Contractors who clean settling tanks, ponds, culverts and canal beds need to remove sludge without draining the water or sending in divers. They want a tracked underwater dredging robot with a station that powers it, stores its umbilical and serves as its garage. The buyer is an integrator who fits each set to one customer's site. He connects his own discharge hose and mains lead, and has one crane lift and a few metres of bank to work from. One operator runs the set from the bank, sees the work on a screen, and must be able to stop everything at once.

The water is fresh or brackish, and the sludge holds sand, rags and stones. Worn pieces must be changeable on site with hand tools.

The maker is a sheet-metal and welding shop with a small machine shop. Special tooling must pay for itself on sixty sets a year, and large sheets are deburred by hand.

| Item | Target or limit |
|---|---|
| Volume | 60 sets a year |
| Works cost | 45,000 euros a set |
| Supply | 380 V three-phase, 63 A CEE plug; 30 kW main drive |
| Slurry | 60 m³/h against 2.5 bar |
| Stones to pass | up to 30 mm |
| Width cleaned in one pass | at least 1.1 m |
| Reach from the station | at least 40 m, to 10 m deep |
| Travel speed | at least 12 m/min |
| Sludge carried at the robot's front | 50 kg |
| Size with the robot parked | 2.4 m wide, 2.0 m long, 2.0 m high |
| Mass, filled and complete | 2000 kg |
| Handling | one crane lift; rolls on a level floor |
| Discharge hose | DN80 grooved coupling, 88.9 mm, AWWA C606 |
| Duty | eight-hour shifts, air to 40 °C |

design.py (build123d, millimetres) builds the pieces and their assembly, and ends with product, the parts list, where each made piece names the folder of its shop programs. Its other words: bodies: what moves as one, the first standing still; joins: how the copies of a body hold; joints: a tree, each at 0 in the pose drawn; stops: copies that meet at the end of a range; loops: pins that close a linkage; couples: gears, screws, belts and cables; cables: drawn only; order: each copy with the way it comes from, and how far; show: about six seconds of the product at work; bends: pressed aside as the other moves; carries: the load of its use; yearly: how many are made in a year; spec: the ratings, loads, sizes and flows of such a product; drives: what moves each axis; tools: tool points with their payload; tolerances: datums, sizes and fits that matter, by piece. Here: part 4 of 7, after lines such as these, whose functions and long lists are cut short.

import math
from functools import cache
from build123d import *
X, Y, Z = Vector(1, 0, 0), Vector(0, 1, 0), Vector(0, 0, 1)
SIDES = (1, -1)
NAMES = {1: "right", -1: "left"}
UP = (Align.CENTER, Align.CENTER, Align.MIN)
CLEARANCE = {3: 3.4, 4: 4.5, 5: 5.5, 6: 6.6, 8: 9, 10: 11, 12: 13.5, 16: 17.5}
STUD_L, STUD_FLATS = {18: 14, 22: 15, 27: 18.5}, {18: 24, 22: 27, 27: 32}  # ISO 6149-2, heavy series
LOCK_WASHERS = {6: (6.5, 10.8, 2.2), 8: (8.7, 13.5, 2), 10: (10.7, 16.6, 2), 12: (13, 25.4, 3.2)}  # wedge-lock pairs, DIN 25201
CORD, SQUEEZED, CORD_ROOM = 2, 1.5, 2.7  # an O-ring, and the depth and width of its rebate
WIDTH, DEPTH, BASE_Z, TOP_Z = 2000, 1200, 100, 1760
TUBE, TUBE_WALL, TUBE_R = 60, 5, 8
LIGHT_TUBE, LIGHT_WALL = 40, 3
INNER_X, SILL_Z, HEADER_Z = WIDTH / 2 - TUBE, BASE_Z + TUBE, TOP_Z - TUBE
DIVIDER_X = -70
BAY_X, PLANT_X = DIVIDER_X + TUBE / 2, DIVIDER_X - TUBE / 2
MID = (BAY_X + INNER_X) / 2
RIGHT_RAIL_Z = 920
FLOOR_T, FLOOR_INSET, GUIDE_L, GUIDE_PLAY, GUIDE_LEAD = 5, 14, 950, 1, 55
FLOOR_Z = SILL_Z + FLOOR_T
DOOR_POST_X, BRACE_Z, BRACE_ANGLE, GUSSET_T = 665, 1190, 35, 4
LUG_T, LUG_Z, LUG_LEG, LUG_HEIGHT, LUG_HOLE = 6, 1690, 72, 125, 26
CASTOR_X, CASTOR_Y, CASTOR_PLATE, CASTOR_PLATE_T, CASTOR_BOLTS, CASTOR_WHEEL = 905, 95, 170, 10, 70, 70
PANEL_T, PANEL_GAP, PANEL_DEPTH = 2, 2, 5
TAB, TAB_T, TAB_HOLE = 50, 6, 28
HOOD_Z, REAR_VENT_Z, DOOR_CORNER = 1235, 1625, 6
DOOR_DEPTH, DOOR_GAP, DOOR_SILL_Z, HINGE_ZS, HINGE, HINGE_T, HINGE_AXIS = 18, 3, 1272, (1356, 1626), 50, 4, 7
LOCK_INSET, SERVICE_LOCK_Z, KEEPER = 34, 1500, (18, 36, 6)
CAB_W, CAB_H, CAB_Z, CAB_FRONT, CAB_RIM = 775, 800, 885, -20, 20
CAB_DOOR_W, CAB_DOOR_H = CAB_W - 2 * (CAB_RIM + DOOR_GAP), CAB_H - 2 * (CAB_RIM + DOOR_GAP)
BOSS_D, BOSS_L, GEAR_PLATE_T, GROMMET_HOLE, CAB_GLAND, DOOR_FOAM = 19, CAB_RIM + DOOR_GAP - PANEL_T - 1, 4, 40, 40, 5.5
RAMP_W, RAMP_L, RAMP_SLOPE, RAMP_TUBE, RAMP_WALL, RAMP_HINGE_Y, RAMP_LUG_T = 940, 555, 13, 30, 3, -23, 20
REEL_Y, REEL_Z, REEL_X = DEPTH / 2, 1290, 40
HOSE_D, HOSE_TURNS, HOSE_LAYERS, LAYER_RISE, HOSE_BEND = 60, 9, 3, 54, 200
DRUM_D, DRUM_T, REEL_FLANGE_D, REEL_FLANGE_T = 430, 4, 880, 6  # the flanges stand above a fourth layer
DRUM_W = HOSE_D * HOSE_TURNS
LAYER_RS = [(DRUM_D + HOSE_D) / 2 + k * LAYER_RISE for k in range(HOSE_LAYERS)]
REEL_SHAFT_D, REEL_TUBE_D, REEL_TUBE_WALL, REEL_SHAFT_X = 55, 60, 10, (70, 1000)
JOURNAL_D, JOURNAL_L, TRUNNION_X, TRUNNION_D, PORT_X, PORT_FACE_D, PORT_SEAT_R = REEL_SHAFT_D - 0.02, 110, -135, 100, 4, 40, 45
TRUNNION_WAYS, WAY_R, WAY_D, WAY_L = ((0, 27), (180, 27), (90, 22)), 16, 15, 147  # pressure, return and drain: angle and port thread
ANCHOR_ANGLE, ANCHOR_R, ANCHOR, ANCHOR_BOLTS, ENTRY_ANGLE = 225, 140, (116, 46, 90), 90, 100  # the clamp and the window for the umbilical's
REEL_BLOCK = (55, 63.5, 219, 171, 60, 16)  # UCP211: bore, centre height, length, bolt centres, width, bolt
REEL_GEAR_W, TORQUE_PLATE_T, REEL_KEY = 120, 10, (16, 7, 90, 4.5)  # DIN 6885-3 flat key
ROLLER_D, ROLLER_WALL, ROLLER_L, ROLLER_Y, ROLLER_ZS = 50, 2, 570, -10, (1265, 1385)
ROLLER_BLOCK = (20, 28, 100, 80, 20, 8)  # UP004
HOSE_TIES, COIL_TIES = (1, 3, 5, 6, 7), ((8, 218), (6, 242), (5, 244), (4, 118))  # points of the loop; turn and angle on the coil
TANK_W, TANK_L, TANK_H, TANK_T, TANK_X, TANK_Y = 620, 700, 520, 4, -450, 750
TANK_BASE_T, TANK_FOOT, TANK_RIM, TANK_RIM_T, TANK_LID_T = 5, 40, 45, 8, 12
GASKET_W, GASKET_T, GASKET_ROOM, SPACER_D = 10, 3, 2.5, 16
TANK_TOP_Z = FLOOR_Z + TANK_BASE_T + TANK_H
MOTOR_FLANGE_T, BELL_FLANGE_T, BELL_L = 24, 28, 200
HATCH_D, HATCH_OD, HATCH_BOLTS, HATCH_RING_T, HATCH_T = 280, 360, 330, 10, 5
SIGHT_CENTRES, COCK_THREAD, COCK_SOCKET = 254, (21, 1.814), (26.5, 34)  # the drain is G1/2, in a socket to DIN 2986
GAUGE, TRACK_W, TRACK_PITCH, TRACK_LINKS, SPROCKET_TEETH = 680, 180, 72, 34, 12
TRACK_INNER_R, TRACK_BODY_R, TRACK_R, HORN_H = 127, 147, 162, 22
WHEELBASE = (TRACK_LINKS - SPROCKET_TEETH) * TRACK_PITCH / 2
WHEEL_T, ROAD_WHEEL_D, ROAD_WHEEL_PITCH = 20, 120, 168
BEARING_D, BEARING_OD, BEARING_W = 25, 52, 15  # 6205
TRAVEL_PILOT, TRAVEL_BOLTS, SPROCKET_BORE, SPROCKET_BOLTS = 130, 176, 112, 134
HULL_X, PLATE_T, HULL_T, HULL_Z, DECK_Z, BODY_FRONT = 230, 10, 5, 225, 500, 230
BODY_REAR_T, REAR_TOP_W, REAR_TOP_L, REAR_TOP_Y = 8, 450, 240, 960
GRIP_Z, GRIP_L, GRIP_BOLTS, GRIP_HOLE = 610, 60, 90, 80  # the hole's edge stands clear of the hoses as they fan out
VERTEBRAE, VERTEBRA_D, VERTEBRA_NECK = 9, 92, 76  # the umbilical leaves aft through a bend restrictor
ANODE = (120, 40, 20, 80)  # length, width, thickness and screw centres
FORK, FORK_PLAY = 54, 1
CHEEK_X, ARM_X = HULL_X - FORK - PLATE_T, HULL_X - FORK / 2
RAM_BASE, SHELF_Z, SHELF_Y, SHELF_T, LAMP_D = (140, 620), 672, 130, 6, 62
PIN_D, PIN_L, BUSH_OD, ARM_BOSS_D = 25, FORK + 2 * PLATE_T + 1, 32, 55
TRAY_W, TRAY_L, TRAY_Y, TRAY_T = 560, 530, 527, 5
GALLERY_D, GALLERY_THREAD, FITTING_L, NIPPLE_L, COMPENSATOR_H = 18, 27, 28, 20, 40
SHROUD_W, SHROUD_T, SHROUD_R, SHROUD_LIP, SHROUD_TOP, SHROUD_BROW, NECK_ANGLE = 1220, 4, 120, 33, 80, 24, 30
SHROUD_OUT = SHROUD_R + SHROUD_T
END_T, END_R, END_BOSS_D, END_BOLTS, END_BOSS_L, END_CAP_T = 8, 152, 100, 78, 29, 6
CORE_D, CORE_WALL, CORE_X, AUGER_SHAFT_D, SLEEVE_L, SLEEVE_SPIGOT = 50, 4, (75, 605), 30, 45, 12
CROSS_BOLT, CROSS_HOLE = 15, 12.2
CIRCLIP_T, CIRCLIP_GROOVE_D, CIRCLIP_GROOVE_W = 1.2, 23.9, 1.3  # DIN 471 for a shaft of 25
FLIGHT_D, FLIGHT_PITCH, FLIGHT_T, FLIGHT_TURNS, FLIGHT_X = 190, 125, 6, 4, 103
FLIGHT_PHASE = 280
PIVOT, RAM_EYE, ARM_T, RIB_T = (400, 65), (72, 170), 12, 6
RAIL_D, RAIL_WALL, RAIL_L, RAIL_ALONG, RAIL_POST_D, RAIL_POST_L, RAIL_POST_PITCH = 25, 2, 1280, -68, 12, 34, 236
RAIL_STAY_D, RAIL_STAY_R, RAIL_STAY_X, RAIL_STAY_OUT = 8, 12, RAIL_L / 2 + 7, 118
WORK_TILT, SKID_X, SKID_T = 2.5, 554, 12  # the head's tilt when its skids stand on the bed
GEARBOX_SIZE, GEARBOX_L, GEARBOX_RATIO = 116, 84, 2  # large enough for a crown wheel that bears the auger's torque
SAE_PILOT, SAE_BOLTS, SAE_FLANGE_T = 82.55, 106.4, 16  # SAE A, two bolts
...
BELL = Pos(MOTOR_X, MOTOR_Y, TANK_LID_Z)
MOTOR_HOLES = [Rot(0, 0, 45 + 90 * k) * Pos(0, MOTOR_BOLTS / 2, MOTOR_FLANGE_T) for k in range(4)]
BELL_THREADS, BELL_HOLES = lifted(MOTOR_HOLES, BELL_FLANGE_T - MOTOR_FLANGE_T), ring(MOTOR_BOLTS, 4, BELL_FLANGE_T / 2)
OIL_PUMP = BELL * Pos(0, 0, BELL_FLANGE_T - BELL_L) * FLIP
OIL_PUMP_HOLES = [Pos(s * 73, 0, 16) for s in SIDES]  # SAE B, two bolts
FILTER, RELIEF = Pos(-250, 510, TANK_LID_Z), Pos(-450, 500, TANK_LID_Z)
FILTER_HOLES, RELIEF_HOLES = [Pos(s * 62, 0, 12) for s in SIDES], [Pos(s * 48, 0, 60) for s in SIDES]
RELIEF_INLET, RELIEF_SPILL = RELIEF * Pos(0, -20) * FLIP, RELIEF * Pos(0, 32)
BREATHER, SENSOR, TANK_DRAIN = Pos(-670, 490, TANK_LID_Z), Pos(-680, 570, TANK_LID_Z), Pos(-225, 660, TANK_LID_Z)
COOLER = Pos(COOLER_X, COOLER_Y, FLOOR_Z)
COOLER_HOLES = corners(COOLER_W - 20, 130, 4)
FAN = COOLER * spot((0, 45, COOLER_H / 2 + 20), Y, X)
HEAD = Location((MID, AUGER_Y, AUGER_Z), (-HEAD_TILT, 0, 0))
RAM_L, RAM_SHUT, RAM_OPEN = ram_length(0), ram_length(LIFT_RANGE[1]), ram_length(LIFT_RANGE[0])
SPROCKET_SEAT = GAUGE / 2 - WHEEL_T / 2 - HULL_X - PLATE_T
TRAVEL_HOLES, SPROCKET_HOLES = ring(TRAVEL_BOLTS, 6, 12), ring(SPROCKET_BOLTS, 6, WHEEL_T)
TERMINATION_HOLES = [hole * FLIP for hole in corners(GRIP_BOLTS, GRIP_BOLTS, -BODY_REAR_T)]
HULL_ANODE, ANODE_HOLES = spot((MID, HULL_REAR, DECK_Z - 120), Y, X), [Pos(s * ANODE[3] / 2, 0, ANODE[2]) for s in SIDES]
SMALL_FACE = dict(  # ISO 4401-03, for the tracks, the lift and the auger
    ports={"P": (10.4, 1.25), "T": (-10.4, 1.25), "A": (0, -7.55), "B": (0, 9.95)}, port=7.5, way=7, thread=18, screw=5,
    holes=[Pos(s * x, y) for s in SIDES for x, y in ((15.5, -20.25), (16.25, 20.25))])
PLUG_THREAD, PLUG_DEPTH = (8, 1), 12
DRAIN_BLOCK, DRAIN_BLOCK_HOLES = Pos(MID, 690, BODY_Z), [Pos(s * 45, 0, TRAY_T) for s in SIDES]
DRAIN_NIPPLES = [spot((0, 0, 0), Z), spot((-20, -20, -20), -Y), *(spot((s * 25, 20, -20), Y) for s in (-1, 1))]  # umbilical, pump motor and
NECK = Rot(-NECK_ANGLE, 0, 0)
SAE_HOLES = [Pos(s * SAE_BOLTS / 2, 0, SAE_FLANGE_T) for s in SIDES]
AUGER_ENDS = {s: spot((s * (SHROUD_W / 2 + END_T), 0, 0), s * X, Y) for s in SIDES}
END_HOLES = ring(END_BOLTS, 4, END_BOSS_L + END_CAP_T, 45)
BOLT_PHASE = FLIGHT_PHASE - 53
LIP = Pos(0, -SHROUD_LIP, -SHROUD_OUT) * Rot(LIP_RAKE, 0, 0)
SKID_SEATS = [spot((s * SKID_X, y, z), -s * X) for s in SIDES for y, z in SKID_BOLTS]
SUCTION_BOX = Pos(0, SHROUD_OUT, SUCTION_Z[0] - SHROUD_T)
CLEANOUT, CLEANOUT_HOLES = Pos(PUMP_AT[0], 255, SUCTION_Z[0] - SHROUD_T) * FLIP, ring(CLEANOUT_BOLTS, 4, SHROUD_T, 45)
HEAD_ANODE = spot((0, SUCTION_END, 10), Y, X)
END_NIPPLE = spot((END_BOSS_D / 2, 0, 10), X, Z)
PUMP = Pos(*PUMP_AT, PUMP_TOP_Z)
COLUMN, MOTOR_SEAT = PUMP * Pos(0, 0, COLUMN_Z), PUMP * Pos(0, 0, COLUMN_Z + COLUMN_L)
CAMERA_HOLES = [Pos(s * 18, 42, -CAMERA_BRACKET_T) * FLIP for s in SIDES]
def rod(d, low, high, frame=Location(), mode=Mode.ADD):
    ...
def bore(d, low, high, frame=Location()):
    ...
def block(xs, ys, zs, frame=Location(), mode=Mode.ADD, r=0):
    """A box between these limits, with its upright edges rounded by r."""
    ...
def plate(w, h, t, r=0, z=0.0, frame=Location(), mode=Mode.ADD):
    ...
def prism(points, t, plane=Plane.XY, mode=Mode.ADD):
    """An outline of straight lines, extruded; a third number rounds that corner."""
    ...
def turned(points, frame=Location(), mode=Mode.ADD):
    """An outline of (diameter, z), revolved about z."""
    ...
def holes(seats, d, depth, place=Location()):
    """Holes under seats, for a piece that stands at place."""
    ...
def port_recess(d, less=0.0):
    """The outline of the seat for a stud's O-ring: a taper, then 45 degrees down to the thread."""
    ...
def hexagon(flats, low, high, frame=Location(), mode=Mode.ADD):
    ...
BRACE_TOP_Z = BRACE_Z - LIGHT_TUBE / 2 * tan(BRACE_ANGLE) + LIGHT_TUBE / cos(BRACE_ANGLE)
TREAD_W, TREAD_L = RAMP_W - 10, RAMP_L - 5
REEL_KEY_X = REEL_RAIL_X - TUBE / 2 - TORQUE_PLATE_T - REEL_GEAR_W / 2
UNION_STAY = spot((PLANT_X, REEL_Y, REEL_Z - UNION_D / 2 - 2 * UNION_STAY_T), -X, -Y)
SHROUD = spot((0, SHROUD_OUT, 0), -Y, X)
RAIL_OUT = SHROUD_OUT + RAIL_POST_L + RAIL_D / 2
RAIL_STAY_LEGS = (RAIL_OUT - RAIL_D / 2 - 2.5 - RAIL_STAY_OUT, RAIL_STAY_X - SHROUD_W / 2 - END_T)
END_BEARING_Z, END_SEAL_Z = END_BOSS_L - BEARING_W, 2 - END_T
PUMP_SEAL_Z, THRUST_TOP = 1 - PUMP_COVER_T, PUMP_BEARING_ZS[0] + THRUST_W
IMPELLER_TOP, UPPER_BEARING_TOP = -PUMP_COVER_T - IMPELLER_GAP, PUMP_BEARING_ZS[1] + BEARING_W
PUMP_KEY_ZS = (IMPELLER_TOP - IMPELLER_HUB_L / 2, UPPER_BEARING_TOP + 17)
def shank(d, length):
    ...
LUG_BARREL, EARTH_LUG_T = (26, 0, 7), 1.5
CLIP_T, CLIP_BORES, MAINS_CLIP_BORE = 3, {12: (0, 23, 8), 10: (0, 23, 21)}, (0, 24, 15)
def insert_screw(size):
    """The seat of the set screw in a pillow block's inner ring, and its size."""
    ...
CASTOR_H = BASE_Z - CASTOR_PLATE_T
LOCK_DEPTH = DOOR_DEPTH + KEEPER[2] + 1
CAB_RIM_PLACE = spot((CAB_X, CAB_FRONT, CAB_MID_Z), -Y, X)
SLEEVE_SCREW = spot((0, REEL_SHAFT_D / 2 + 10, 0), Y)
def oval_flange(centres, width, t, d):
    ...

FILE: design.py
def make_cooler_fan():
    with BuildPart() as fan:
        rod(100, 12, 50)
        rod(12, 50, 100)
        for k in range(6):
            block((40, 170), (-34, 34), (-1.5, 1.5), Rot(0, 0, 60 * k) * Pos(0, 0, 31) * Rot(25, 0, 0))
    return fan.part


# Bought parts: vehicle

def along_track(k):
    """The frame of the k-th link on the track's inner face; z points outward."""
    radius = SPROCKET_TEETH * TRACK_PITCH / math.tau
    run, straight, bend = k * TRACK_PITCH % (TRACK_LINKS * TRACK_PITCH / 2), WHEELBASE, Rot(180 * (k * 2 >= TRACK_LINKS), 0, 0)
    if run < straight:
        return bend * Pos(0, straight / 2 - run, 0) * Pos(0, 0, TRACK_INNER_R)
    return bend * Pos(0, -straight / 2, 0) * Rot(math.degrees((run - straight) / radius), 0, 0) * Pos(0, 0, TRACK_INNER_R)


def make_rubber_track():
    body, lug = TRACK_BODY_R - TRACK_INNER_R, TRACK_R - TRACK_INNER_R
    with BuildPart() as link:
        prism([(-20, body - 4), (20, body - 4), (13, lug - 0.6), (-13, lug - 0.6)], TRACK_W, Plane.YZ.offset(-TRACK_W / 2))
    with BuildPart() as horn:
        prism([(-14, 1), (-7, -HORN_H), (7, -HORN_H), (14, 1)], 16, Plane.YZ.offset(-8))
    with BuildPart() as track:
        with BuildSketch(Plane.YZ):
            SlotCenterToCenter(WHEELBASE, 2 * TRACK_BODY_R)
            SlotCenterToCenter(WHEELBASE, 2 * TRACK_INNER_R, mode=Mode.SUBTRACT)
        extrude(amount=TRACK_W / 2, both=True)
        with Locations(*[along_track(k) for k in range(TRACK_LINKS)]):
            add(link.part)
        with Locations(*[along_track(k) * Pos(s * (WHEEL_T / 2 + 10), 0) for k in range(TRACK_LINKS) for s in SIDES]):
            add(horn.part)
        with Locations(*[along_track(k + 0.5) * Pos(0, 0, -4) for k in range(TRACK_LINKS)]):
            Box(WHEEL_T + 3, 42, body + 5, align=UP, mode=Mode.SUBTRACT)
    return track.part


def make_travel_motor():
    with BuildPart() as motor:
        turned([(0, -115), (TRAVEL_PILOT - 20, -115), (TRAVEL_PILOT, -105), (TRAVEL_PILOT, 0), (200, 0), (200, 12), (SPROCKET_BORE + 8, 12), (SPROCKET_BORE + 8, 30),
            (80, 30), (80, 120), (0, 120)])
        holes(TRAVEL_HOLES, CLEARANCE[10], 12)
    return motor.part


def make_travel_hub():
    z = SPROCKET_SEAT
    with BuildPart() as hub:
        turned([(80, 30), (SPROCKET_BORE + 8, 30), (SPROCKET_BORE + 8, z - 18), (156, z - 18), (156, z), (SPROCKET_BORE, z), (SPROCKET_BORE, 160),
            (SPROCKET_BORE - 12, 166), (0, 166), (0, 120), (80, 120)])
        holes(lifted(SPROCKET_HOLES, z - WHEEL_T), 10, 18)
    return hub.part


RAM_BORE, RAM_ROD, RAM_PISTON, RAM_CAP, RAM_GLAND = 40, 25, 30, 45, 28
RAM_BARREL_L = RAM_CAP + RAM_PISTON + RAM_OPEN - RAM_SHUT + RAM_GLAND
RAM_PORTS = (RAM_CAP + 6, RAM_BARREL_L - RAM_GLAND - 6)


def ram_eye():
    rod(42, FORK_PLAY - FORK / 2, FORK / 2 - FORK_PLAY, Rot(0, 90, 0))


def make_ram_barrel():
    with BuildPart() as barrel:
        ram_eye()
        turned([(0, 0), (30, 0), (30, 26), (44, 28), (50, 34), (50, RAM_BARREL_L - 3), (44, RAM_BARREL_L), (0, RAM_BARREL_L)])
        for z in RAM_PORTS:
            rod(18, 20, 38, spot((0, 0, z), Y))
        bore(RAM_BORE, RAM_CAP, RAM_BARREL_L - RAM_GLAND)
        bore(RAM_ROD + 0.05, RAM_CAP, RAM_BARREL_L)
        bore(PIN_D + 0.05, -FORK, FORK, Rot(0, 90, 0))
    return barrel.part


def make_ram_rod():
    piston = RAM_CAP - RAM_SHUT
    with BuildPart() as piston_rod:
        ram_eye()
        rod(RAM_ROD, piston, 0)
        rod(RAM_BORE - 0.05, piston, piston + RAM_PISTON)
        bore(PIN_D + 0.05, -FORK, FORK, Rot(0, 90, 0))
    return piston_rod.part


def make_auger_gearbox():
    """Right-angle gearbox with a through shaft along x; its neck runs along z to the shroud."""
    half, cover = GEARBOX_SIZE / 2, GEARBOX_L / 2 + 10
    with BuildPart() as case:
        plate(GEARBOX_SIZE, GEARBOX_SIZE, GEARBOX_L, 44, -GEARBOX_L / 2, Rot(0, 90, 0))
        turned([(0, -CORE_X[0] + 1), (56, -CORE_X[0] + 1), (56, -cover), (104, -cover), (104, cover), (56, cover), (56, CORE_X[0] - 1), (0, CORE_X[0] - 1)], Rot(0, 90, 0))
        turned([(0, 30), (78, 30), (78, half + 10), (68, half + 10), (68, SHROUD_R - 16), (0, SHROUD_R - 16)])
        plate(132, 96, 16, 24, SHROUD_R - 16)
        for s in SIDES:
            for seat in ring(88, 6, 0, 30):
                hexagon(10, cover, cover + 4, Rot(0, s * 90, 0) * seat)
        bore(AUGER_SHAFT_D, -100, 100, Rot(0, 90, 0))
        bore(40, 16, SHROUD_R)
        bore(48, 70, 85)
        bore(SAE_PILOT + 0.1, SHROUD_R - 4, SHROUD_R)
        holes(lifted(SAE_HOLES, SHROUD_R - SAE_FLANGE_T), 12, 16)
    return case.part


def make_gearbox_shaft():
    end = CORE_X[0] + 40
    with BuildPart() as shaft:
        turned([(0, -end), (AUGER_SHAFT_D - 2, -end), (AUGER_SHAFT_D, 1 - end), (AUGER_SHAFT_D, end - 1), (AUGER_SHAFT_D - 2, end), (0, end)])
        for s in SIDES:
            bore(CROSS_HOLE, -CORE_D, CORE_D, spot((0, 0, s * (CORE_X[0] + CROSS_BOLT)), X))
    return shaft.part


def make_gearbox_input():
    with BuildPart() as quill:
        rod(40, 16, SHROUD_R - 6)
        rod(48, 70, 85)
        bore(25, SHROUD_OUT - 54, SHROUD_R)
        block((10, 15.8), (-4, 4), (SHROUD_OUT - 54, SHROUD_R), mode=Mode.SUBTRACT)
    return quill.part


AUGER_MOTOR_SIZE, PUMP_MOTOR_SIZE, MOTOR_PORTS = (80, 132), (68, 125), (14, 38)


def make_hydraulic_motor(body, length, shaft, pilot, drained=False):
    with BuildPart() as motor:
        oval_flange(SAE_BOLTS, 92, SAE_FLANGE_T, CLEARANCE[12])
        rod(SAE_PILOT, -pilot, 0)
        turned([(0, 0), (body, 0), (body, length - 42), (body - 4, length - 42), (body - 4, length - 22), (body, length - 22), (body, length - 4), (body - 8, length),
            (0, length)])
        for z in MOTOR_PORTS:
            rod(20, 0, body / 2 + 14, spot((0, 0, length - z), Y))
        if drained:
            rod(14, 0, body / 2 + 10, spot((0, 0, length - MOTOR_PORTS[1]), -Y))
        bore(shaft, -pilot, length - 30)
        bore(body - 24, 50, length - 30)
    return motor.part


def make_motor_shaft(body, length, d, out, key):
    with BuildPart() as shaft:
        rod(d, -out, length - 30)
        rod(body - 24, 50, length - 30)
        block((d / 2 - 3, d / 2 + 2.5), (-key / 2, key / 2), (2 - out, 30 - out))
    return shaft.part


def make_pump_seal():
    """Two pairs of silicon carbide faces, with the oil between them; an O-ring at each end seats in the housing."""
    sleeve, upper, lower, length = PUMP_SEAL
    with BuildPart() as cartridge:
        turned([(sleeve, 0), (lower + 0.04, 0), (lower + 0.04, 9), (46, 9), (46, length - 9), (upper + 0.04, length - 9), (upper + 0.04, length - 1), (upper - 2, length),
            (sleeve, length)])
    return cartridge.part


def make_riser_band():
    length = RISER_BAND[1]
    with BuildPart() as band:
        rod(RISER_D + 12, 0, length)
        block((-16, 16), (-RISER_D / 2 - 20, -RISER_D / 2), (6, length - 6), r=6)
        for z in (22, length - 22):
            rod(13, 16, 24, spot((0, -RISER_D / 2 - 12, z), X))
        bore(RISER_D - 0.4, 0, length)
    return band.part


def make_solenoid_valve(face, size, coil, plug):
    with BuildPart() as valve:
        plate(*size, 2)
        rod(coil, -plug[0] - 35, plug[0] + 35, spot((0, 0, size[2] / 2 + 1), Y))
        for s in SIDES:
            block((-14, 14), sorted((s * (plug[0] - 15), s * (plug[0] + 15))), (size[2] / 2, plug[1]), r=3)
        holes(lifted(face["holes"], size[2]), CLEARANCE[face["screw"]], size[2])
    return valve.part


def make_compensator():
    with BuildPart() as sandwich:
        plate(46, 76, COMPENSATOR_H, 2)
        hexagon(22, -48, 48, spot((0, 0, COMPENSATOR_H / 2), Y))
        holes(lifted(SMALL_FACE["holes"], COMPENSATOR_H), CLEARANCE[5], COMPENSATOR_H)
    return sandwich.part


def make_drain_block():
    with BuildPart() as collector:
        plate(110, 40, 36, 3, -36)
        for seat in DRAIN_NIPPLES:
            rod(14, 0, 20, seat)
        holes(lifted(DRAIN_BLOCK_HOLES, -TRAY_T), 8, 16)
    return collector.part


def make_anode():
    with BuildPart() as anode:
        with BuildSketch():
            RectangleRounded(*ANODE[:2], 10)
        extrude(amount=ANODE[2], taper=10)
        holes(ANODE_HOLES, CLEARANCE[6], ANODE[2])
    return anode.part


def make_grease_nipple():
    """Angled, with its head along x."""
    with BuildPart() as nipple:
        shank(6, 5)
        hexagon(9, 0, 12)
        turned([(0, 0), (4.5, 0), (4.5, 8), (6.5, 9.5), (6.5, 11), (4, 13), (0, 13)], spot((0, 0, 8), X))
    return nipple.part


def make_lamp():
    lens = spot((0, 0, 8 + LAMP_D / 2), -Y)
    with BuildPart() as lamp:
        rod(10, -20, 0)
        rod(22, 0, 14)
        turned([(0, -30), (30, -30), (LAMP_D - 8, -12), (LAMP_D - 8, 16), (LAMP_D, 16), (LAMP_D, 28), (LAMP_D - 18, 28), (LAMP_D - 22, 20), (0, 20)], lens)
    return lamp.part


def make_camera():
    lens = spot((0, 42, 4 + CAMERA_D / 2), -Y)
    with BuildPart() as camera:
        block((-26, 26), (22, 62), (0, 14), r=4)
        turned([(0, -45), (CAMERA_D - 24, -45), (CAMERA_D - 10, -35), (CAMERA_D - 10, 22), (CAMERA_D, 22), (CAMERA_D, 38), (CAMERA_D - 16, 38), (CAMERA_D - 18, 32),
            (24, 32), (20, 36), (0, 36)], lens)
        holes(lifted(CAMERA_HOLES, -CAMERA_BRACKET_T), 5, 10)
    return camera.part


def make_termination():
    """Grips the umbilical's braid. Its vertebrae swing any way and lock at HOSE_BEND, over half a turn."""
    middle, step = Pos(HOSE_BEND, 0, GRIP_L), 180 / VERTEBRAE

    def bend(d, start, angle, mode=Mode.ADD):
        with BuildSketch(Plane(middle * Rot(0, start, 0) * Pos(-HOSE_BEND, 0))) as section:
            Circle(d / 2)
        revolve(section.sketch, Axis(middle.position, Y), angle, mode=mode)

    with BuildPart() as grip:
        rod(90, 0, GRIP_L)
        plate(GRIP_BOLTS + 30, GRIP_BOLTS + 30, 20, 15)
        bend(VERTEBRA_NECK, 0, 180)
        for k in range(VERTEBRAE):
            bend(VERTEBRA_D, (k + 0.25) * step, 0.75 * step)
        bend(HOSE_D + 2, 0, 180, Mode.SUBTRACT)
        bore(HOSE_D + 2, 0, GRIP_L)
        holes(lifted(TERMINATION_HOLES, -BODY_REAR_T), 10, 20)
    return grip.part


def make_riser_elbow():
    with BuildPart() as elbow:
        with BuildSketch():
            Circle(RISER_D / 2)
            Circle(RISER_D / 2 - RISER_WALL, mode=Mode.SUBTRACT)
        revolve(axis=Axis((0, -ELBOW_R, 0), X), revolution_arc=90)
    return elbow.part


def make_drilling_plug():
    with BuildPart() as plug:
        shank(PLUG_THREAD[0], 8)
        rod(12, 0, 4)
        hexagon(4, -1, 4, mode=Mode.SUBTRACT)
    return plug.part


TEE_XS, ELBOW_H = (-10, 10), 45


def port_stud(d):
    """A stud to ISO 6149-2, with its O-ring as it lies squeezed in the port's recess."""
    rod(d, -STUD_L[d], 0)
    turned(port_recess(d, 0.1))


def make_port_fitting(d, outlets=(0,), length=FITTING_L):
    """Screws into an oil port, with a nipple for each hose; without any it is a plug."""
    neck = length - NIPPLE_L
    with BuildPart() as fitting:
        port_stud(d)
        hexagon(STUD_FLATS[d], 0, neck)
        if len(outlets) > 1:
            plate(36, 16, 10, 7, neck)
        for x in outlets:
            rod((d if len(outlets) == 1 else 14) - 2, neck, length, Pos(x, 0))
        if len(outlets) == 1:
            bore(d - 9, -STUD_L[d], length)
    return fitting.part


def make_port_elbow(d):
    """An adjustable elbow, whose nipple points along x."""
    with BuildPart() as elbow:
        port_stud(d)
        hexagon(STUD_FLATS[d], 0, 10)
        plate(d - 1, d - 1, ELBOW_H + d / 2 - 10, 4, 10)
        rod(d - 2, 0, FITTING_L, spot((0, 0, ELBOW_H), X))
    return elbow.part


# Where every copy stands, what it is joined to, and the order of assembly

places, joins, bodies = {}, [], {"station": []}


def put(piece, spots, body=None):
    """Notes the frames of further copies of a piece, and gives their names."""
    spots = [spots] if isinstance(spots, Location) else spots
    have = places.setdefault(piece, [])
    names = [f"{piece}-{len(have) + k + 1}" for k in range(len(spots))]
    have += spots
    if body:
        bodies.setdefault(body, []).extend(names)
    return names


def where(name):
    piece, _, number = name.rpartition("-")
    return places[piece][int(number) - 1]


def join(how, names, others):
    """Joins each copy to each of the others."""
    joins.extend([a, b, how] for a in names for b in others)


def pair(how, names, others):
    joins.extend([a, b, how] for a, b in zip(names, others))


def nearest(name, names):
    return [min(names, key=lambda other: math.dist(tuple(where(name).position)[:2], tuple(where(other).position)[:2]))]


def fit(names, outward, travel=2400):
    return [{"put": list(names), "from": list(outward), "travel": travel}]


def fit_by(names, *moves):
    return [{"put": list(names), "path": [list(move) for move in moves]}]


def axial(names, travel=None, sense=1, then=()):
    """Steps for copies that come in along their own z, by way of further moves; a screw needs its length and a little more."""
    ways = {}
    for name in names:
        ways.setdefault(tuple(round(v, 6) + 0.0 for v in way(where(name)) * sense), []).append(name)
    travel = travel or int(names[0].rpartition("-")[0].rpartition("x")[2]) + 12
    return [step for outward, some in ways.items() for step in (fit_by(some, Vector(outward) * travel, *then) if then else fit(some, outward, travel))]

def locked(screw, seats, body=None, travel=None, then=()):
    """Steps for screws on wedge-lock washers."""
    d = int(screw.rpartition("M")[2].partition("x")[0])
    return [*axial(put(f"Lock washer M{d}", seats, body), travel or 20, then=then), *axial(put(screw, lifted(seats, LOCK_WASHERS[d][2]), body), travel, then=then)]


# Screws without a lock nut or lock washer go in with medium threadlocker; the pump's casing joints and the flanges on the tank's lid get anaerobic sealant.
# The auger's motor and gearbox are bedded on the shroud in silicone flange sealant, and the space round their key is packed with grease.
order = []


def group(name, steps):
    order.append({"group": name, "steps": steps})
    return ["@" + name]


# The frame: MIG welded in a jig
left_post, right_post = put("Left post", FRONT_POSTS[-1]), put("Right post", FRONT_POSTS[1])
rear_posts = put("Rear post", [Pos(0, DEPTH - TUBE, 0) * FRONT_POSTS[s] for s in (-1, 1)])
front_posts = left_post + right_post
base_rails = put("Base rail", [spot((-INNER_X, y, BASE_Z + TUBE / 2), X, Y) for y in (TUBE / 2, DEPTH - TUBE / 2)])
top_rails = put("Front top rail", TOP_RAILS[0]) + put("Rear top rail", TOP_RAILS[1])
side_rails = {s: put("Cross rail", [spot((s * (WIDTH - TUBE) / 2, TUBE, z), Y, Z) for z in (BASE_Z + TUBE / 2, TOP_Z - TUBE / 2)]) for s in (-1, 1)}
side_rails[-1] += put("Left rail", LEFT_RAIL)
side_rails[1] += put("Cross rail", spot(((WIDTH - TUBE) / 2, TUBE, RIGHT_RAIL_Z), Y, Z))
floor_rails = put("Cross rail", [spot((x, TUBE, BASE_Z + TUBE / 2), Y, Z) for x in (TANK_X, DIVIDER_X, MID - GAUGE / 2, MID + GAUGE / 2)])
dividers = put("Front divider", DIVIDERS[0]) + put("Rear divider", DIVIDERS[1])
cabinet_rail = put("Cabinet rail", CABINET_RAIL)
left_reel_rail, right_reel_rail = put("Left reel rail", LEFT_REEL_RAIL), put("Right reel rail", RIGHT_REEL_RAIL)
REEL_BOLTS = [seat for frame in REEL_BLOCKS for seat in on(frame, block_holes(REEL_BLOCK))]
rail_sleeves = put("Rail sleeve", lifted(REEL_BOLTS, -REEL_BLOCK[1] / 3) + TORQUE_SEATS)
door_post = put("Door post", Pos(DOOR_POST_X, LIGHT_TUBE / 2, BRACE_Z))
brace = put("Brace", spot((DOOR_POST_X + LIGHT_TUBE / 2, LIGHT_TUBE / 2, BRACE_TOP_Z - LIGHT_TUBE / 2 / cos(BRACE_ANGLE)), (cos(BRACE_ANGLE), 0, -sin(BRACE_ANGLE)),
    (-sin(BRACE_ANGLE), 0, -cos(BRACE_ANGLE))))
gusset = put("Gusset", spot((DOOR_POST_X + LIGHT_TUBE / 2, 2 * LIGHT_WALL + GUSSET_T + 2, BRACE_TOP_Z), -Y, X))
corner_posts = right_post + rear_posts[::-1] + left_post
lugs = put("Lifting lug", [Pos(where(post).position.X, where(post).position.Y, LUG_Z) * Rot(0, 0, 90 * k) * spot((TUBE / 2 - TUBE_R, -TUBE / 2, 0), -Y, X)
    for k, post in enumerate(corner_posts)])
TAB_TURNS = {(-1, -1): 0, (1, -1): 90, (1, 1): 180, (-1, 1): 270}
tabs = put("Panel tab", [frame * hole * Pos(0, 0, -PANEL_T - TAB_T) * Rot(0, 0, TAB_TURNS[1 if hole.position.X > 0 else -1, 1 if hole.position.Y > 0 else -1])
                         for name, frames in OPENINGS.items() for frame, w, h in frames
                         for hole in panel_holes(w, h) if name != "Vented front panel" or hole.position.Y < 0])
CASTORS = [Pos(i * CASTOR_X, DEPTH / 2 + j * (DEPTH / 2 - CASTOR_Y), CASTOR_H) for j in (-1, 1) for i in (-1, 1)]
castor_plates = put("Castor plate", CASTORS)
bay_floor, plant_floor = put("Bay floor", Pos(MID, DEPTH / 2, SILL_Z)), put("Plant floor", PLANT_FLOOR)
track_guides = put("Track guide", [spot((MID + s * (GAUGE / 2 - TRACK_W / 2 - GUIDE_PLAY - LIGHT_TUBE / 2), DEPTH - TUBE - 30 - GUIDE_L, FLOOR_Z + LIGHT_TUBE / 2), Y,
    s * X) for s in SIDES])
roller_brackets = put("Roller bracket", ROLLER_BRACKETS)
inlet_plate, handset_tray = put("Inlet plate", INLET_BOX), put("Handset tray", HANDSET_TRAY)
service_keeper = put("Door keeper", spot((DOOR_POST_X + LIGHT_TUBE / 2 + KEEPER[0] / 2, DOOR_DEPTH, SERVICE_LOCK_Z), Y, X))
ramp_lugs = put("Ramp lug", [upright(s, RAMP_W / 2 + 1, RAMP_LUG_T, Pos(MID, RAMP_HINGE_Y, RAMP_HINGE_Z)) for s in SIDES])
KEEPER_Z = RAMP_HINGE_Z + RAMP_LATCH_Y - 30
ramp_keepers = put("Ramp keeper", [spot((MID + s * (RAMP_W / 2 + LATCH_AXIS), RAMP_HINGE_Y, KEEPER_Z - s * RAMP_KEEPER_T / 2), s * Z, s * X) for s in SIDES])
for k, posts in enumerate((front_posts, rear_posts)):
    join("weld", [base_rails[k], top_rails[k]], posts)
    join("weld", [dividers[k]], [base_rails[k], top_rails[k]])
    join("weld", side_rails[2 * k - 1], [front_posts[k], rear_posts[k]])
    join("weld", castor_plates[2 * k:2 * k + 2], [base_rails[k]])
    join("weld", castor_plates[k::2], side_rails[2 * k - 1][:1])
join("weld", floor_rails + bay_floor + plant_floor, base_rails)
join("weld", cabinet_rail, left_post + dividers[:1])
join("weld", left_reel_rail, dividers)
join("weld", right_reel_rail, right_post + rear_posts[1:])
join("weld", door_post, top_rails[:1] + brace + gusset + service_keeper)
join("weld", right_post, brace + gusset)
join("weld", track_guides, bay_floor)
join("weld", ramp_lugs, base_rails[:1])
pair("weld", rail_sleeves, 2 * left_reel_rail + 4 * right_reel_rail)
pair("weld", ramp_keepers, right_post + dividers[:1])
pair("weld", lugs, corner_posts)
pair("weld", inlet_plate + handset_tray, rear_posts[:1] + right_reel_rail)
pair("weld", roller_brackets, dividers[:1] + door_post)
for tab in tabs:
    join("weld", [tab], nearest(tab, corner_posts + dividers))
frame_steps = [
    *fit(base_rails[:1], -Y), *fit(floor_rails, Y), *fit(base_rails[1:], Y), *fit([front_posts[0], rear_posts[0]], -X), *fit([front_posts[1], rear_posts[1]], X),
    *fit(side_rails[-1], -X), *fit(side_rails[1], X), *fit(bay_floor + plant_floor, Z), *fit(dividers + track_guides, Z), *fit(left_reel_rail + right_reel_rail, Z),
    *axial(rail_sleeves, 2400), *fit(top_rails, Z),
    *fit(cabinet_rail + door_post + ramp_lugs + ramp_keepers, -Y), *fit(brace, -Y), *fit(gusset + service_keeper + roller_brackets[:1], -Y),
    *fit(roller_brackets[1:], -Y), *axial(tabs + inlet_plate, 300), *fit_by(handset_tray, 60 * Z, -400 * Y), *fit(lugs, Z, 300), *fit(castor_plates, -Z, 300)]
castors = put("Castor fork", CASTORS) + put("Castor wheel", CASTORS)
frame_steps += [step for k in range(4) for step in fit(castors[k::4], -Z, 300)]
frame_steps += locked("Hex bolt M8x16", [castor * hole * FLIP for castor in CASTORS for hole in corners(CASTOR_BOLTS, CASTOR_BOLTS, -5)])

# Power pack
tank_base, tank_rim = put("Tank base", TANK), put("Tank rim", Pos(TANK_X, TANK_Y, TANK_TOP_Z))
tank_walls = put("Tank wall", TANK_WALLS[0]) + put("Hatch wall", TANK_WALLS[1])
tank_necks = put("Hatch ring", HATCH) + put("Drain socket", COCK)
join("weld", tank_walls, tank_base + tank_rim)
join("weld", tank_walls[:1] + tank_necks, tank_walls[1:])
tank = group("tank", [
    *fit(tank_base, Z), *fit(tank_walls[:1], Z), *fit(tank_walls[1:], Z), *fit(tank_rim, Z), *axial(tank_necks, 100),
    *axial(put("Drain cock", COCK * Pos(0, 0, COCK_SOCKET[1])), 100), *axial(put("Sight gauge", SIGHT_GAUGE), 100),
    *axial(put("Lock nut M12", [SIGHT_GAUGE * hole * Pos(0, 0, -TANK_T) * FLIP for hole in SIGHT_HOLES]), 100, then=[800 * Z]),
    *axial(put("Hatch gasket", HATCH_COVER * Pos(0, 0, -(GASKET_T + GASKET_ROOM) / 2)), 100),
    *axial(put("Lid spacer", lifted(on(HATCH_COVER, HATCH_HOLES), -HATCH_T - GASKET_ROOM)), 100),
    *axial(put("Hatch cover", HATCH_COVER), 100), *axial(put("Hex bolt M8x16", on(HATCH_COVER, HATCH_HOLES)))])
MAIN_MOTOR = BELL * Pos(0, 0, BELL_FLANGE_T)
main_rotor, coupling, oil_pump_shaft = put("Main motor rotor", MAIN_MOTOR, "power shaft"), put("Jaw coupling", MAIN_MOTOR, "power shaft"), put("Oil pump shaft", OIL_PUMP,
    "power shaft")
join("press", coupling, main_rotor)
main_motor = group("main motor", [*fit(put("Main motor", MAIN_MOTOR) + main_rotor, Z), *fit(coupling, -Z, 300)])
motor_bolts = put("Hex bolt M16x50", on(MAIN_MOTOR, MOTOR_HOLES))
tank_lid, spill_pipe = put("Tank lid", TANK_LID), put("Spill pipe", RELIEF_SPILL * spot((0, 0, -TANK_LID_T), -Z, Y))
join("weld", spill_pipe, tank_lid)
power_pack = group("power pack", [
    *fit(tank_lid, Z), *axial(spill_pipe, 100), *fit(put("Bell housing", BELL), Z), *axial(put("Cap screw M10x25", on(BELL, BELL_HOLES))), *fit(main_motor, Z),
    *(step for bolt in motor_bolts for step in fit_by([bolt], 52 * Z, 150 * way(where(bolt), Y))),
    *fit(put("Oil pump", OIL_PUMP) + oil_pump_shaft, -Z, 400), *axial(put("Cap screw M12x35", on(OIL_PUMP, OIL_PUMP_HOLES))),
    *fit(put("Return filter", FILTER), Z), *axial(put("Cap screw M8x20", on(FILTER, FILTER_HOLES))),
    *fit_by(put("Relief block", RELIEF), 5 * Z, -400 * Y), *axial(put("Cap screw M8x70", on(RELIEF, RELIEF_HOLES))), *axial(put("Feed fitting", RELIEF_INLET), 600),
    *fit(put("Tank breather", BREATHER) + put("Tank sensor", SENSOR) + put("Drain fitting", TANK_DRAIN), Z)])
plant_steps = [
    *fit(tank, Z), *axial(put("Hex bolt M10x25", on(TANK, TANK_FOOT_HOLES))),
    *axial(put("Lock nut M10", [TANK * hole * Pos(0, 0, -TANK_BASE_T - FLOOR_T) * FLIP for hole in TANK_FOOT_HOLES]), 40),
    *fit(put("Tank gasket", TANK_LID * Pos(0, 0, -(GASKET_T + GASKET_ROOM) / 2)) + put("Lid spacer", lifted(on(TANK_LID, TANK_LID_HOLES), -TANK_LID_T - GASKET_ROOM)), Z),
    *fit(power_pack, Z), *axial(put("Hex bolt M8x25", on(TANK_LID, TANK_LID_HOLES))),
    *fit(put("Oil cooler", COOLER) + put("Cooler fan", FAN, "fan"), Z), *axial(put("Hex bolt M8x20", on(COOLER, COOLER_HOLES)), 2000),
    *axial(put("Lock nut M8", [COOLER * hole * Pos(0, 0, -4 - FLOOR_T) * FLIP for hole in COOLER_HOLES]), 40)]

# Reel
reel_shaft, trunnion = put("Reel shaft", REEL, "reel"), put("Reel trunnion", REEL, "reel")
reel_drum = put("Reel drum", REEL * Pos(0, 0, REEL_X) * Rot(0, 0, ANCHOR_ANGLE), "reel")
reel_flanges = put("Reel flange", [REEL * Pos(0, 0, x) for x in (REEL_X - REEL_FLANGE_T, REEL_X + DRUM_W)], "reel")
umbilical, anchor = put("Umbilical", REEL * Pos(0, 0, REEL_X), "reel"), put("Umbilical clamp", where(reel_flanges[1]) * ANCHOR_FRAME, "reel")
coil_ties = put("Hose band", [REEL * Rot(0, 0, angle) * spot((LAYER_RS[-1], 0, REEL_X + (turn + 0.5) * HOSE_D), Y) for turn, angle in COIL_TIES], "reel")
reel_elbows = [name for (_, d), seat in zip(TRUNNION_WAYS, TRUNNION_PORTS) for name in put(f"Port elbow M{d}", REEL * seat, "reel")]
reel_blocks, reel_inserts = put("Reel pillow block", REEL_BLOCKS), put("Reel bearing insert", REEL_BLOCKS, "reel")
reel_quill, shaft_grommet = put("Reel gear quill", REEL_GEAR, "reel"), put("Shaft grommet", REEL * Pos(0, 0, REEL_SHAFT_X[1]), "reel")
join("press", shaft_grommet, reel_shaft)
join("weld", reel_flanges, reel_drum)
join("weld", trunnion, reel_shaft)
pair("weld", reel_flanges, trunnion + reel_shaft)
join("tie", coil_ties, umbilical)
reel = group("reel", [
    *fit(trunnion, X), *fit(reel_shaft, X), *fit(reel_flanges[:1], X), *fit(reel_drum, X), *fit(anchor, X), *fit(reel_flanges[1:], X), *axial(reel_elbows, 500),
    *locked("Hex bolt M12x30", on(where(reel_flanges[1]), ANCHOR_HOLES), "reel"), {"put": umbilical, "in_place": "wound"}, {"put": coil_ties, "in_place": "tied"},
    *fit(put("Reel key", REEL * Pos(JOURNAL_D / 2 - REEL_KEY[3], 0, REEL_KEY_X), "reel"), Y, 600), *fit(put("Reel gearmotor", REEL_GEAR) + reel_quill, X),
    *fit(put("Torque plate", REEL_GEAR), X), *axial(put("Hex bolt M10x25", on(REEL_GEAR, REEL_GEAR_HOLES))),
    *fit([reel_blocks[0], reel_inserts[0]], -X), *fit([reel_blocks[1], reel_inserts[1]], X),
    *axial(put("Set screw M8x10", [frame * insert_screw(REEL_BLOCK)[0] for frame in REEL_BLOCKS], "reel"))])
reel_steps = [
    *fit_by(reel, -70 * X, 1200 * Z), *axial(put("Hex bolt M16x110", REEL_BOLTS)),
    *axial(put("Lock nut M16", [seat * Pos(0, 0, -REEL_BLOCK[1] / 3 - TUBE) * FLIP for seat in REEL_BOLTS]), 500),
    *axial(put("Hex bolt M16x90", TORQUE_SEATS)), *axial(put("Lock nut M16", [seat * Pos(0, 0, -TUBE - TORQUE_PLATE_T) * FLIP for seat in TORQUE_SEATS]), 45,
        then=[-500 * Z]),
    *fit(shaft_grommet, X), *fit(put("Slip ring stator", SLIP_RING) + put("Slip ring rotor", SLIP_RING, "reel"), X), *axial(put("Cap screw M5x8", SLIP_RING_SEAT)),
    *fit_by(put("Union stator", UNION) + put("Union rotor", UNION, "reel"), -30 * X, 800 * Z),
    *axial(put("Set screw M8x10", SLIP_RING * Pos(0, 0, 17) * SLEEVE_SCREW, "reel"), 60, then=[300 * X]),
    *locked("Cap screw M10x160", [UNION * Pos(0, 0, UNION_L)], "reel"),
    *fit(put("Union stay", UNION_STAY), -Y, 300), *axial(put("Cap screw M6x10", UNION_RAIL_SEATS)), *axial(put("Hex bolt M8x12", UNION_SEATS))]
for k, z in enumerate(ROLLER_ZS):
    body, frames = f"guide roller {k + 1}", ROLLER_BLOCKS[2 * k:2 * k + 2]
    tube = put("Roller tube", spot((ROLLER_X, ROLLER_Y, z), X), body)
    journals = put("Roller journal", [spot((ROLLER_X + s * ROLLER_L / 2, ROLLER_Y, z), s * X) for s in SIDES], body)
    blocks, inserts = put("Roller pillow block", frames), put("Roller bearing insert", frames, body)
    join("weld", journals, tube)
    roller = group(body, [*fit(tube, Z), *axial(journals, 100), *fit([blocks[0], inserts[0]], X, 100), *fit([blocks[1], inserts[1]], -X, 100),
        *axial(put("Set screw M5x6", [frame * insert_screw(ROLLER_BLOCK)[0] for frame in frames], body))])
    reel_steps += [*fit(roller, -Y), *locked("Cap screw M8x20", [seat for frame in frames for seat in on(frame, block_holes(ROLLER_BLOCK))])]


def lock(name, door):
    frame, body = LOCKS[name], f"{name} lock"
    case, handle = put("Lock case", frame, door), put("Lock handle", frame, body)
    return [*fit(case + handle, -Y, 200), *axial(put("Cap screw M4x8", on(frame, LOCK_HOLES), door))]


def tongue(name, *moves):
    """A lock's tongue goes on behind its keeper once the door is hung."""
    seat, body = LOCKS[name] * Pos(0, 0, -LOCK_DEPTH - 3), f"{name} lock"
    return [*fit_by(put("Lock tongue", seat * Rot(0, 0, 180 * (name == "service")), body), *moves), *fit_by(put("Button screw M5x10", seat * FLIP, body), *moves)]


def earth(name, body=None):
    """An earth wire's own stud, pressed through the sheet, with its lug and nut."""
    seat = EARTHS[name]
    stud = put("Earth stud", seat * Pos(0, 0, -PANEL_T), body)
    return stud, [*axial(stud, 30, -1), *axial(put("Earth lug", seat, body), 30), *axial(put("Lock nut M6", seat * Pos(0, 0, EARTH_LUG_T), body), 30)]


def stay_pin(seat, screw, body=None, then=()):
    """A bush, washer and screw on which the door's stay turns or slides."""
    pieces = (("Stay bush", 0), ("Stay washer", STAY_BUSH[1]), (screw, STAY_BUSH[1] + STAY_WASHER_T))
    return [step for piece, z in pieces for step in axial(put(piece, seat * Pos(0, 0, z), body), 55, then=then)]


# Control cabinet
cab_shell, cab_ends = put("Cabinet shell", CAB_SHELL), put("Cabinet floor", CAB_ENDS[0]) + put("Cabinet top", CAB_ENDS[1])
cab_rim, door_seal = put("Cabinet rim", CAB_RIM_PLACE), put("Door seal", CAB_RIM_PLACE)
pivot_bosses = put("Weld boss", [seat * Pos(0, 0, -PANEL_T) * FLIP for seat in PIVOT_SEATS[::-1]])
plate_bosses = put("Weld boss", lifted(on(GEAR_PLATE, GEAR_PLATE_HOLES), -GEAR_PLATE_T - BOSS_L))
resistor_bosses = put("Weld boss", lifted(on(RESISTOR, RESISTOR_HOLES), -3 - BOSS_L))
cab_keeper = put("Cabinet keeper", spot((PLANT_X - PANEL_T - KEEPER[1] / 2, CAB_FRONT - PANEL_T + DOOR_DEPTH, LOCKS["cabinet"].position.Z), Y, Z))
join("weld", cab_shell, cab_ends + cab_rim + plate_bosses + resistor_bosses + cab_keeper)
join("weld", cab_rim, cab_ends)
pair("weld", pivot_bosses, cab_ends)
cab_door, screen_nuts = put("Cabinet door", CAB_DOOR, "cabinet door"), put("Clinch nut M4", [SCREEN * hole * Pos(0, 0, -5 - PANEL_T) * FLIP for hole in SCREEN_HOLES],
    "cabinet door")
(cab_stud, cab_earth), (door_stud, door_earth) = earth("cabinet"), earth("door", "cabinet door")
stay_tab = put("Stay tab", Pos(DOOR_STAY.position - STAY_TAB_T * Z), "cabinet door")
door_corners = put("Door corner", on(CAB_DOOR, corners(CAB_DOOR_W - DOOR_CORNER, CAB_DOOR_H - DOOR_CORNER)), "cabinet door")
join("weld", stay_tab + door_corners, cab_door)
join("glue", door_seal, cab_rim)
join("press", cab_stud, cab_ends[:1])
join("press", door_stud + screen_nuts, cab_door)
devices = [name for piece, (_, _, _, x, y) in SWITCHGEAR.items() for name in put(piece, GEAR_PLATE * Pos(x, y, GEAR_PLATE_T))]
switchgear = group("switchgear", [*fit(put("Gear plate", GEAR_PLATE), -Y), *fit(devices, -Y, 300), *axial(put("Cap screw M4x8", DEVICE_SEATS))])
cabinet = group("cabinet", [
    *fit(cab_shell, Y), *fit(plate_bosses + cab_keeper, -Y, 400), *fit(cab_ends, -Y, 400), *fit(pivot_bosses, -Y, 400), *fit(cab_rim, -Y, 400),
    *fit(resistor_bosses, Y, 100), *cab_earth, *axial(put("Braking resistor", RESISTOR), 100), *axial(put("Hex bolt M8x16", on(RESISTOR, RESISTOR_HOLES))),
    *axial(put("Power gland", CAB_GLANDS[:2]) + put("Plant gland", CAB_GLANDS[2]) + put("Reel gland", CAB_GLANDS[3]) + put("Resistor gland", CAB_GLANDS[4]), 100),
    *axial(put("Gland nut", [seat * Pos(0, 0, -PANEL_T) * FLIP for seat in CAB_GLANDS]), 30),
    *fit_by(switchgear, -30 * Y, -12 * X, -500 * Y), *axial(put("Hex bolt M8x12", on(GEAR_PLATE, GEAR_PLATE_HOLES))), {"put": door_seal, "in_place": "wound"}])  # the seal is laid on as a strip
buttons = [*put("Green button", BUTTONS[0][:4] + BUTTONS[1][:2], "cabinet door"), *put("Black button", BUTTONS[0][4:] + BUTTONS[1][2:], "cabinet door"),
           *put("Red button", BUTTONS[2][:4] + [ALARM_LAMP], "cabinet door"), *put("Stop button", BUTTONS[2][4], "cabinet door")]
cabinet_door = group("cabinet door", [
    *fit(cab_door, Y), *fit(stay_tab + door_corners, Y, 100), *axial(screen_nuts, 30), *axial(put("Door stay", DOOR_STAY, "door stay"), 55),
    *stay_pin(DOOR_STAY, "Cap screw M5x10", "cabinet door"),
    *door_earth, *fit(buttons, -Y, 200),
    *fit(put("Contact block", lifted([where(name) for name in buttons], -PANEL_T), "cabinet door"), Y, 200), *lock("cabinet", "cabinet door")])
cabinet_steps = [
    *fit(cabinet, -Y), *axial(put("Cap screw M5x8", CAB_FLOOR_SEATS + CAB_WALL_SEATS), 60, then=[-400 * Y]), *axial(put("Stay post", STAY_POST), 60, then=[-400 * Y]),
    *axial(put("Earth lug", EARTHS["frame"]), 20, then=[-60 * Z, -400 * Y]),
    *axial(put("Cap screw M5x8", EARTHS["frame"] * Pos(0, 0, EARTH_LUG_T)), 20, then=[-60 * Z, -400 * Y]),
    *axial(put("Cable clip", CLIPS), 60), *axial(put("Cap screw M5x8", lifted(CLIPS, CLIP_T)))]
SCREEN_WAY = SCREEN.position - LOCKS["cabinet"].position
STAY_PIN = STAY_POST * Pos(0, 0, STAY_POST_L)
door_steps = [
    *fit(cabinet_door, -Y, 400), *axial(put("Door pivot", PIVOT_SEATS), 45),
    *stay_pin(STAY_PIN, "Cap screw M5x40", then=[SCREEN.position - STAY_PIN.position + Vector(0, 40, -55), -400 * Y]),
    *tongue("cabinet", Vector(0, 60, 0), SCREEN_WAY, -400 * Y),
    *fit(put("Screen", SCREEN, "cabinet door"), -Y, 400), *axial(put("Cap screw M4x10", on(SCREEN, SCREEN_HOLES), "cabinet door"))]


# Panels, small door and ramp
def through_sheet(seats, grip, body=None):
    """Screws with lock nuts behind a sheet that is too thin to tap."""
    return [*axial(put(f"Button screw M5x{12 if grip < 5 else 16}", seats, body)),
        *axial(put("Lock nut M5", [seat * Pos(0, 0, -grip) * FLIP for seat in seats], body), 20)]


panels = {piece: put(piece, [frame for frame, _, _ in frames]) for piece, frames in OPENINGS.items()}
hood_panel = group("hood panel", [*fit(panels.pop("Upper side panel"), X), *fit(put("Hood", HOOD), X, 300), *through_sheet(on(HOOD, HOOD_HOLES), 2 * PANEL_T)])
inlet_box = group("inlet box", [*fit(put("Inlet box", INLET_BOX), Y), *axial(put("Power gland", INLET_BOX * INLET_GLAND), 100)])
inlet_steps = [
    *fit_by(inlet_box, 30 * Z - 60 * Y, -400 * X), *fit(put("Mains inlet", INLET), Y, 300), *axial(put("Cap screw M5x25", on(INLET, INLET_HOLES))),
    *axial(put("Mains clip", MAINS_CLIPS), 30, then=[1000 * Z]), *axial(put("Cap screw M5x8", lifted(MAINS_CLIPS, CLIP_T)), 50, then=[1000 * Z])]
plant_roof = group("plant roof", [*fit(put("Plant roof", ROOFS[1]), Z), *axial(put("Antenna", ANTENNA), 100),
    *axial(put("Antenna nut", ANTENNA * Pos(0, 0, -PANEL_T) * FLIP), 100)])
handset = put("Handset", HANDSET_TRAY * Pos(0, 0, PANEL_T))
join("rests", handset, handset_tray)
frame_leaves, door_leaves = put("Frame hinge leaf", HINGES), put("Door hinge leaf", HINGES, "service door")
service_door = group("service door", [
    *fit(put("Service door", SERVICE_DOOR, "service door"), Y), *(step for leaves in zip(frame_leaves, door_leaves) for step in fit(leaves, -Y, 100)),
    *through_sheet(HINGE_SEATS[-1], HINGE_T + PANEL_T, "service door"), *lock("service", "service door")])
ramp_sides = put("Ramp side", [RAMP * spot((s * (RAMP_W - RAMP_TUBE) / 2, 0, 0), -Y, s * X) for s in SIDES], "ramp")
ramp_nose = put("Ramp nose", RAMP * spot((-RAMP_W / 2, RAMP_TUBE / 2 - RAMP_L, 0), X, Y), "ramp")
ramp_ribs = put("Ramp rib", [RAMP * spot((RAMP_TUBE - RAMP_W / 2, y, 0), X, Y) for y in (-50, -215, -380)], "ramp")
tread = put("Tread plate", RAMP * Pos(0, -TREAD_L, RAMP_TUBE / 2), "ramp")
join("weld", ramp_sides, ramp_nose + ramp_ribs + tread)
join("weld", ramp_nose, tread)
latch_cases = put("Latch case", list(RAMP_LATCHES.values()), "ramp")
latch_bolts = [name for s, side in NAMES.items() for name in put("Latch bolt", RAMP_LATCHES[s], f"{side} latch")]
plunger_cases = put("Plunger case", list(PLUNGERS.values()))
plunger_pins = [name for s, side in NAMES.items() for name in put("Plunger pin", PLUNGERS[s], f"{side} plunger")]
pair("weld", latch_cases, ramp_sides)

ramp = group("ramp", [*fit(ramp_nose, Z), *fit(ramp_sides, way(RAMP), 200), *fit(ramp_ribs, way(RAMP), 200), *fit(tread, way(RAMP), 200),
    *axial(latch_cases + latch_bolts, 100)])
cover_steps = [
    *inlet_steps, *axial(sum(panels.values(), []), 400), *fit(hood_panel, X, 400), *axial(put("Button screw M5x8", sum(PANEL_SEATS.values(), []))),
    *fit(put("Surround", SURROUND), -Y, 300), *fit(put("Roof", ROOFS[0]), Z, 300), *fit(plant_roof, Z, 300), *fit_by(handset, 60 * Z, -400 * Y),
    *axial(put("Button screw M5x8", SURROUND_SEATS + ROOF_SEATS)), *fit(service_door, -Y, 400), *axial(put("Button screw M5x10", HINGE_SEATS[1])),
    *tongue("service", 60 * Y, -300 * X, -400 * Y),
    *fit(ramp, -Y), *axial(put("Hex bolt M12x70", [across(s, RAMP_W / 2 + 1 + RAMP_LUG_T, RAMP_HINGE_Y, RAMP_HINGE_Z) for s in SIDES])),
    *axial(put("Lock nut M12", [across(s, RAMP_W / 2 - RAMP_TUBE - 0.5, RAMP_HINGE_Y, RAMP_HINGE_Z) * FLIP for s in SIDES]), 40),
    *axial(plunger_cases + plunger_pins, 60)]


# Head
def head(piece, spots, body="head"):
    return put(piece, on(HEAD, [spots] if isinstance(spots, Location) else spots), body)


def bearing(frame, outer_body, inner_body):
    return put("Bearing outer ring", frame, outer_body), put("Bearing inner ring", frame, inner_body)


def anode(seat, body):
    return [*axial(put("Anode", seat, body), 40), *axial(put("Cap screw M6x25", on(seat, ANODE_HOLES), body))]


HERE = Location()
AFT, RISE, NECK_WAY = way(HEAD, Y), way(HEAD), way(HEAD * NECK)
shroud, end_plates = head("Shroud", SHROUD), head("End plate", [upright(s, SHROUD_W / 2, END_T, HERE) for s in SIDES])
ribs = head("Shroud rib", [upright(s, 70, RIB_T, HERE) for s in SIDES])
arms = head("Lift arm", [upright(s, ARM_X - ARM_T / 2, ARM_T, HERE) for s in SIDES])
arm_bosses, bushes = (head(piece, [spot((s * ARM_X, *PIVOT), s * X) for s in SIDES]) for piece in ("Arm boss", "Pivot bush"))
ram_lugs = head("Ram lug", [upright(s, x, PLATE_T, HERE) for s in SIDES for x in (CHEEK_X, HULL_X)])
suction_box, suction_plate = head("Suction box", SUCTION_BOX), head("Suction plate", Pos(0, 0, SUCTION_Z[1]))
skids, skid_lugs = (head(piece, [upright(s, x, t, HERE) for s in SIDES]) for piece, x, t in (("Head skid", SKID_X, SKID_T), ("Skid lug", SKID_X + SKID_T, PLATE_T)))
lip, lip_seat = head("Floor lip", LIP), head("Lip seat", LIP)
RAIL = NECK * spot((0, RAIL_ALONG, RAIL_OUT), X)
rail_stay = head("Rail stay", NECK * Pos(RAIL_STAY_X, RAIL_ALONG, RAIL_STAY_OUT + RAIL_STAY_LEGS[0]))
rail, rail_caps = head("Head rail", RAIL), head("Rail cap", [RAIL * spot((0, 0, s * RAIL_L / 2), s * Z) for s in SIDES])
rail_posts = head("Rail post", [NECK * Pos((k - 2.5) * RAIL_POST_PITCH, RAIL_ALONG, SHROUD_OUT) for k in range(6)])
join("weld", shroud, end_plates + ribs + arms + ram_lugs + suction_box + suction_plate + rail_posts + skid_lugs)
join("weld", lip_seat, shroud + end_plates)
join("weld", rail_stay, rail_caps[:1] + end_plates[:1])
join("weld", suction_box, suction_plate)
join("weld", rail, rail_posts + rail_caps)
pair("weld", arm_bosses, arms)
pair("press", bushes, arm_bosses)
head_steps = [
    *fit(shroud, Z), *fit_by(ribs, -20 * NECK_WAY, -400 * AFT), *fit(end_plates[:1], X, 200), *fit(end_plates[1:], -X, 200), *fit(suction_box, AFT, 400),
    *fit(lip_seat, -AFT, 200), *fit(suction_plate, AFT, 400), *fit(arms, AFT, 400), *axial(arm_bosses, 500),
    *fit(ram_lugs + rail_posts, NECK_WAY, 300), *fit(rail, NECK_WAY, 300), *axial(rail_caps, 100), *fit(rail_stay, X, 100), *fit(skid_lugs, -RISE, 100),
    *fit(skids, -RISE, 100), *locked("Hex bolt M10x25", on(HEAD, SKID_SEATS), "head"), *axial(bushes, 500),
    *axial(head("Cleanout cover", CLEANOUT), 100), *axial(head("Button screw M6x10", on(CLEANOUT, CLEANOUT_HOLES))), *anode(HEAD * HEAD_ANODE, "head")]

# Auger: the flights are TIG welded to the tube and to each other
BOLT_WAY = Vector(0, *polar(1, BOLT_PHASE))
gearbox = head("Auger gearbox", NECK) + head("Gearbox shaft", spot((0, 0, 0), X, BOLT_WAY), "auger") + head("Gearbox input", NECK, "auger motor shaft")
auger_steps, end_steps = fit(gearbox, Z), []


def cross_bolt(x):
    return [*axial(head("Fitted bolt M12x65", spot(x * X + BOLT_WAY * CORE_D / 2, BOLT_WAY, X), "auger")),
        *axial(head("Lock nut M12", spot(x * X - BOLT_WAY * CORE_D / 2, -BOLT_WAY, X), "auger"), 38, then=[-400 * AFT])]


for s, piece in ((1, "Left flight"), (-1, "Right flight")):
    tube = head("Auger tube", spot((s * (CORE_X[0] + SLEEVE_L - SLEEVE_SPIGOT), 0, 0), s * X), "auger")
    sleeves = head("Auger sleeve", [spot((s * CORE_X[0], 0, 0), s * X, BOLT_WAY), spot((s * CORE_X[1], 0, 0), -s * X, BOLT_WAY)], "auger")
    flights = head(piece, [spot((s * (FLIGHT_X + k * FLIGHT_PITCH / 2), 0, 0), s * X, (0, *polar(1, FLIGHT_PHASE + 180 * k))) for k in range(2 * FLIGHT_TURNS)], "auger")
    join("weld", sleeves + flights, tube)
    half = group(f"auger half {s}", [*fit(tube, Z), *axial(sleeves, 100, -1), *(step for name in flights for step in fit([name], s * X, 700))])
    auger_steps += [*fit(half, s * X, 200), *cross_bolt(s * (CORE_X[0] + CROSS_BOLT))]
    end = AUGER_ENDS[s]
    stub, housing = head("Auger stub", spot((s * CORE_X[1], 0, 0), s * X, BOLT_WAY), "auger"), head("End housing", end)
    seal = head("Auger seal", end * Pos(0, 0, END_SEAL_Z))
    outer, inner = bearing(HEAD * end * Pos(0, 0, END_BEARING_Z), "head", "auger")
    circlip = head("Circlip", end * Pos(0, 0, END_BEARING_Z + BEARING_W + CIRCLIP_GROOVE_W - CIRCLIP_T), "auger")
    join("press", seal, housing)
    join("press", inner, stub)
    join("snap", circlip, stub)
    journal = group(f"auger stub {s}", [*fit(stub, Z), *fit(outer + inner, s * X, 100), *axial(circlip, 30)])
    sealed = group(f"end housing {s}", [*fit(housing, Z), *fit(seal, s * X, 100), *axial(head("Grease nipple", end * END_NIPPLE), 30)])
    end_steps += [*fit(sealed, s * X, 200), *fit(journal, s * X, 200), *cross_bolt(s * (CORE_X[1] - CROSS_BOLT)),
                  *axial(head("Housing seal", end * Pos(0, 0, END_BOSS_L + SQUEEZED / 2)), 200), *fit(head("End cap", end * Pos(0, 0, END_BOSS_L)), s * X, 200),
                  *locked("Cap screw M6x45", on(HEAD * end, END_HOLES), "head")]
auger = group("auger", auger_steps)

# Slurry pump
pump_shaft, column, seal_housing = head("Pump shaft", PUMP, "impeller"), head("Pump column", COLUMN), head("Seal housing", PUMP)
THRUST = PUMP * Pos(0, 0, PUMP_BEARING_ZS[0])
thrust_rings = head("Thrust outer ring", THRUST) + head("Thrust inner ring", THRUST, "impeller")
upper_rings = sum(bearing(HEAD * PUMP * Pos(0, 0, PUMP_BEARING_ZS[1]), "head", "impeller"), [])
pump_seal = head("Pump seal", PUMP * Pos(0, 0, PUMP_SEAL_Z)) + head("Pump seal sleeve", PUMP * Pos(0, 0, IMPELLER_TOP), "impeller")
pump_keys = head("Pump key", [PUMP * Pos(IMPELLER_BORE / 2 - SMALL_KEY[3], 0, z) for z in PUMP_KEY_ZS], "impeller")
IMPELLER_SEAT = PUMP * Pos(0, 0, IMPELLER_TOP - IMPELLER_HUB_L) * FLIP
join("press", pump_seal[:1], seal_housing)
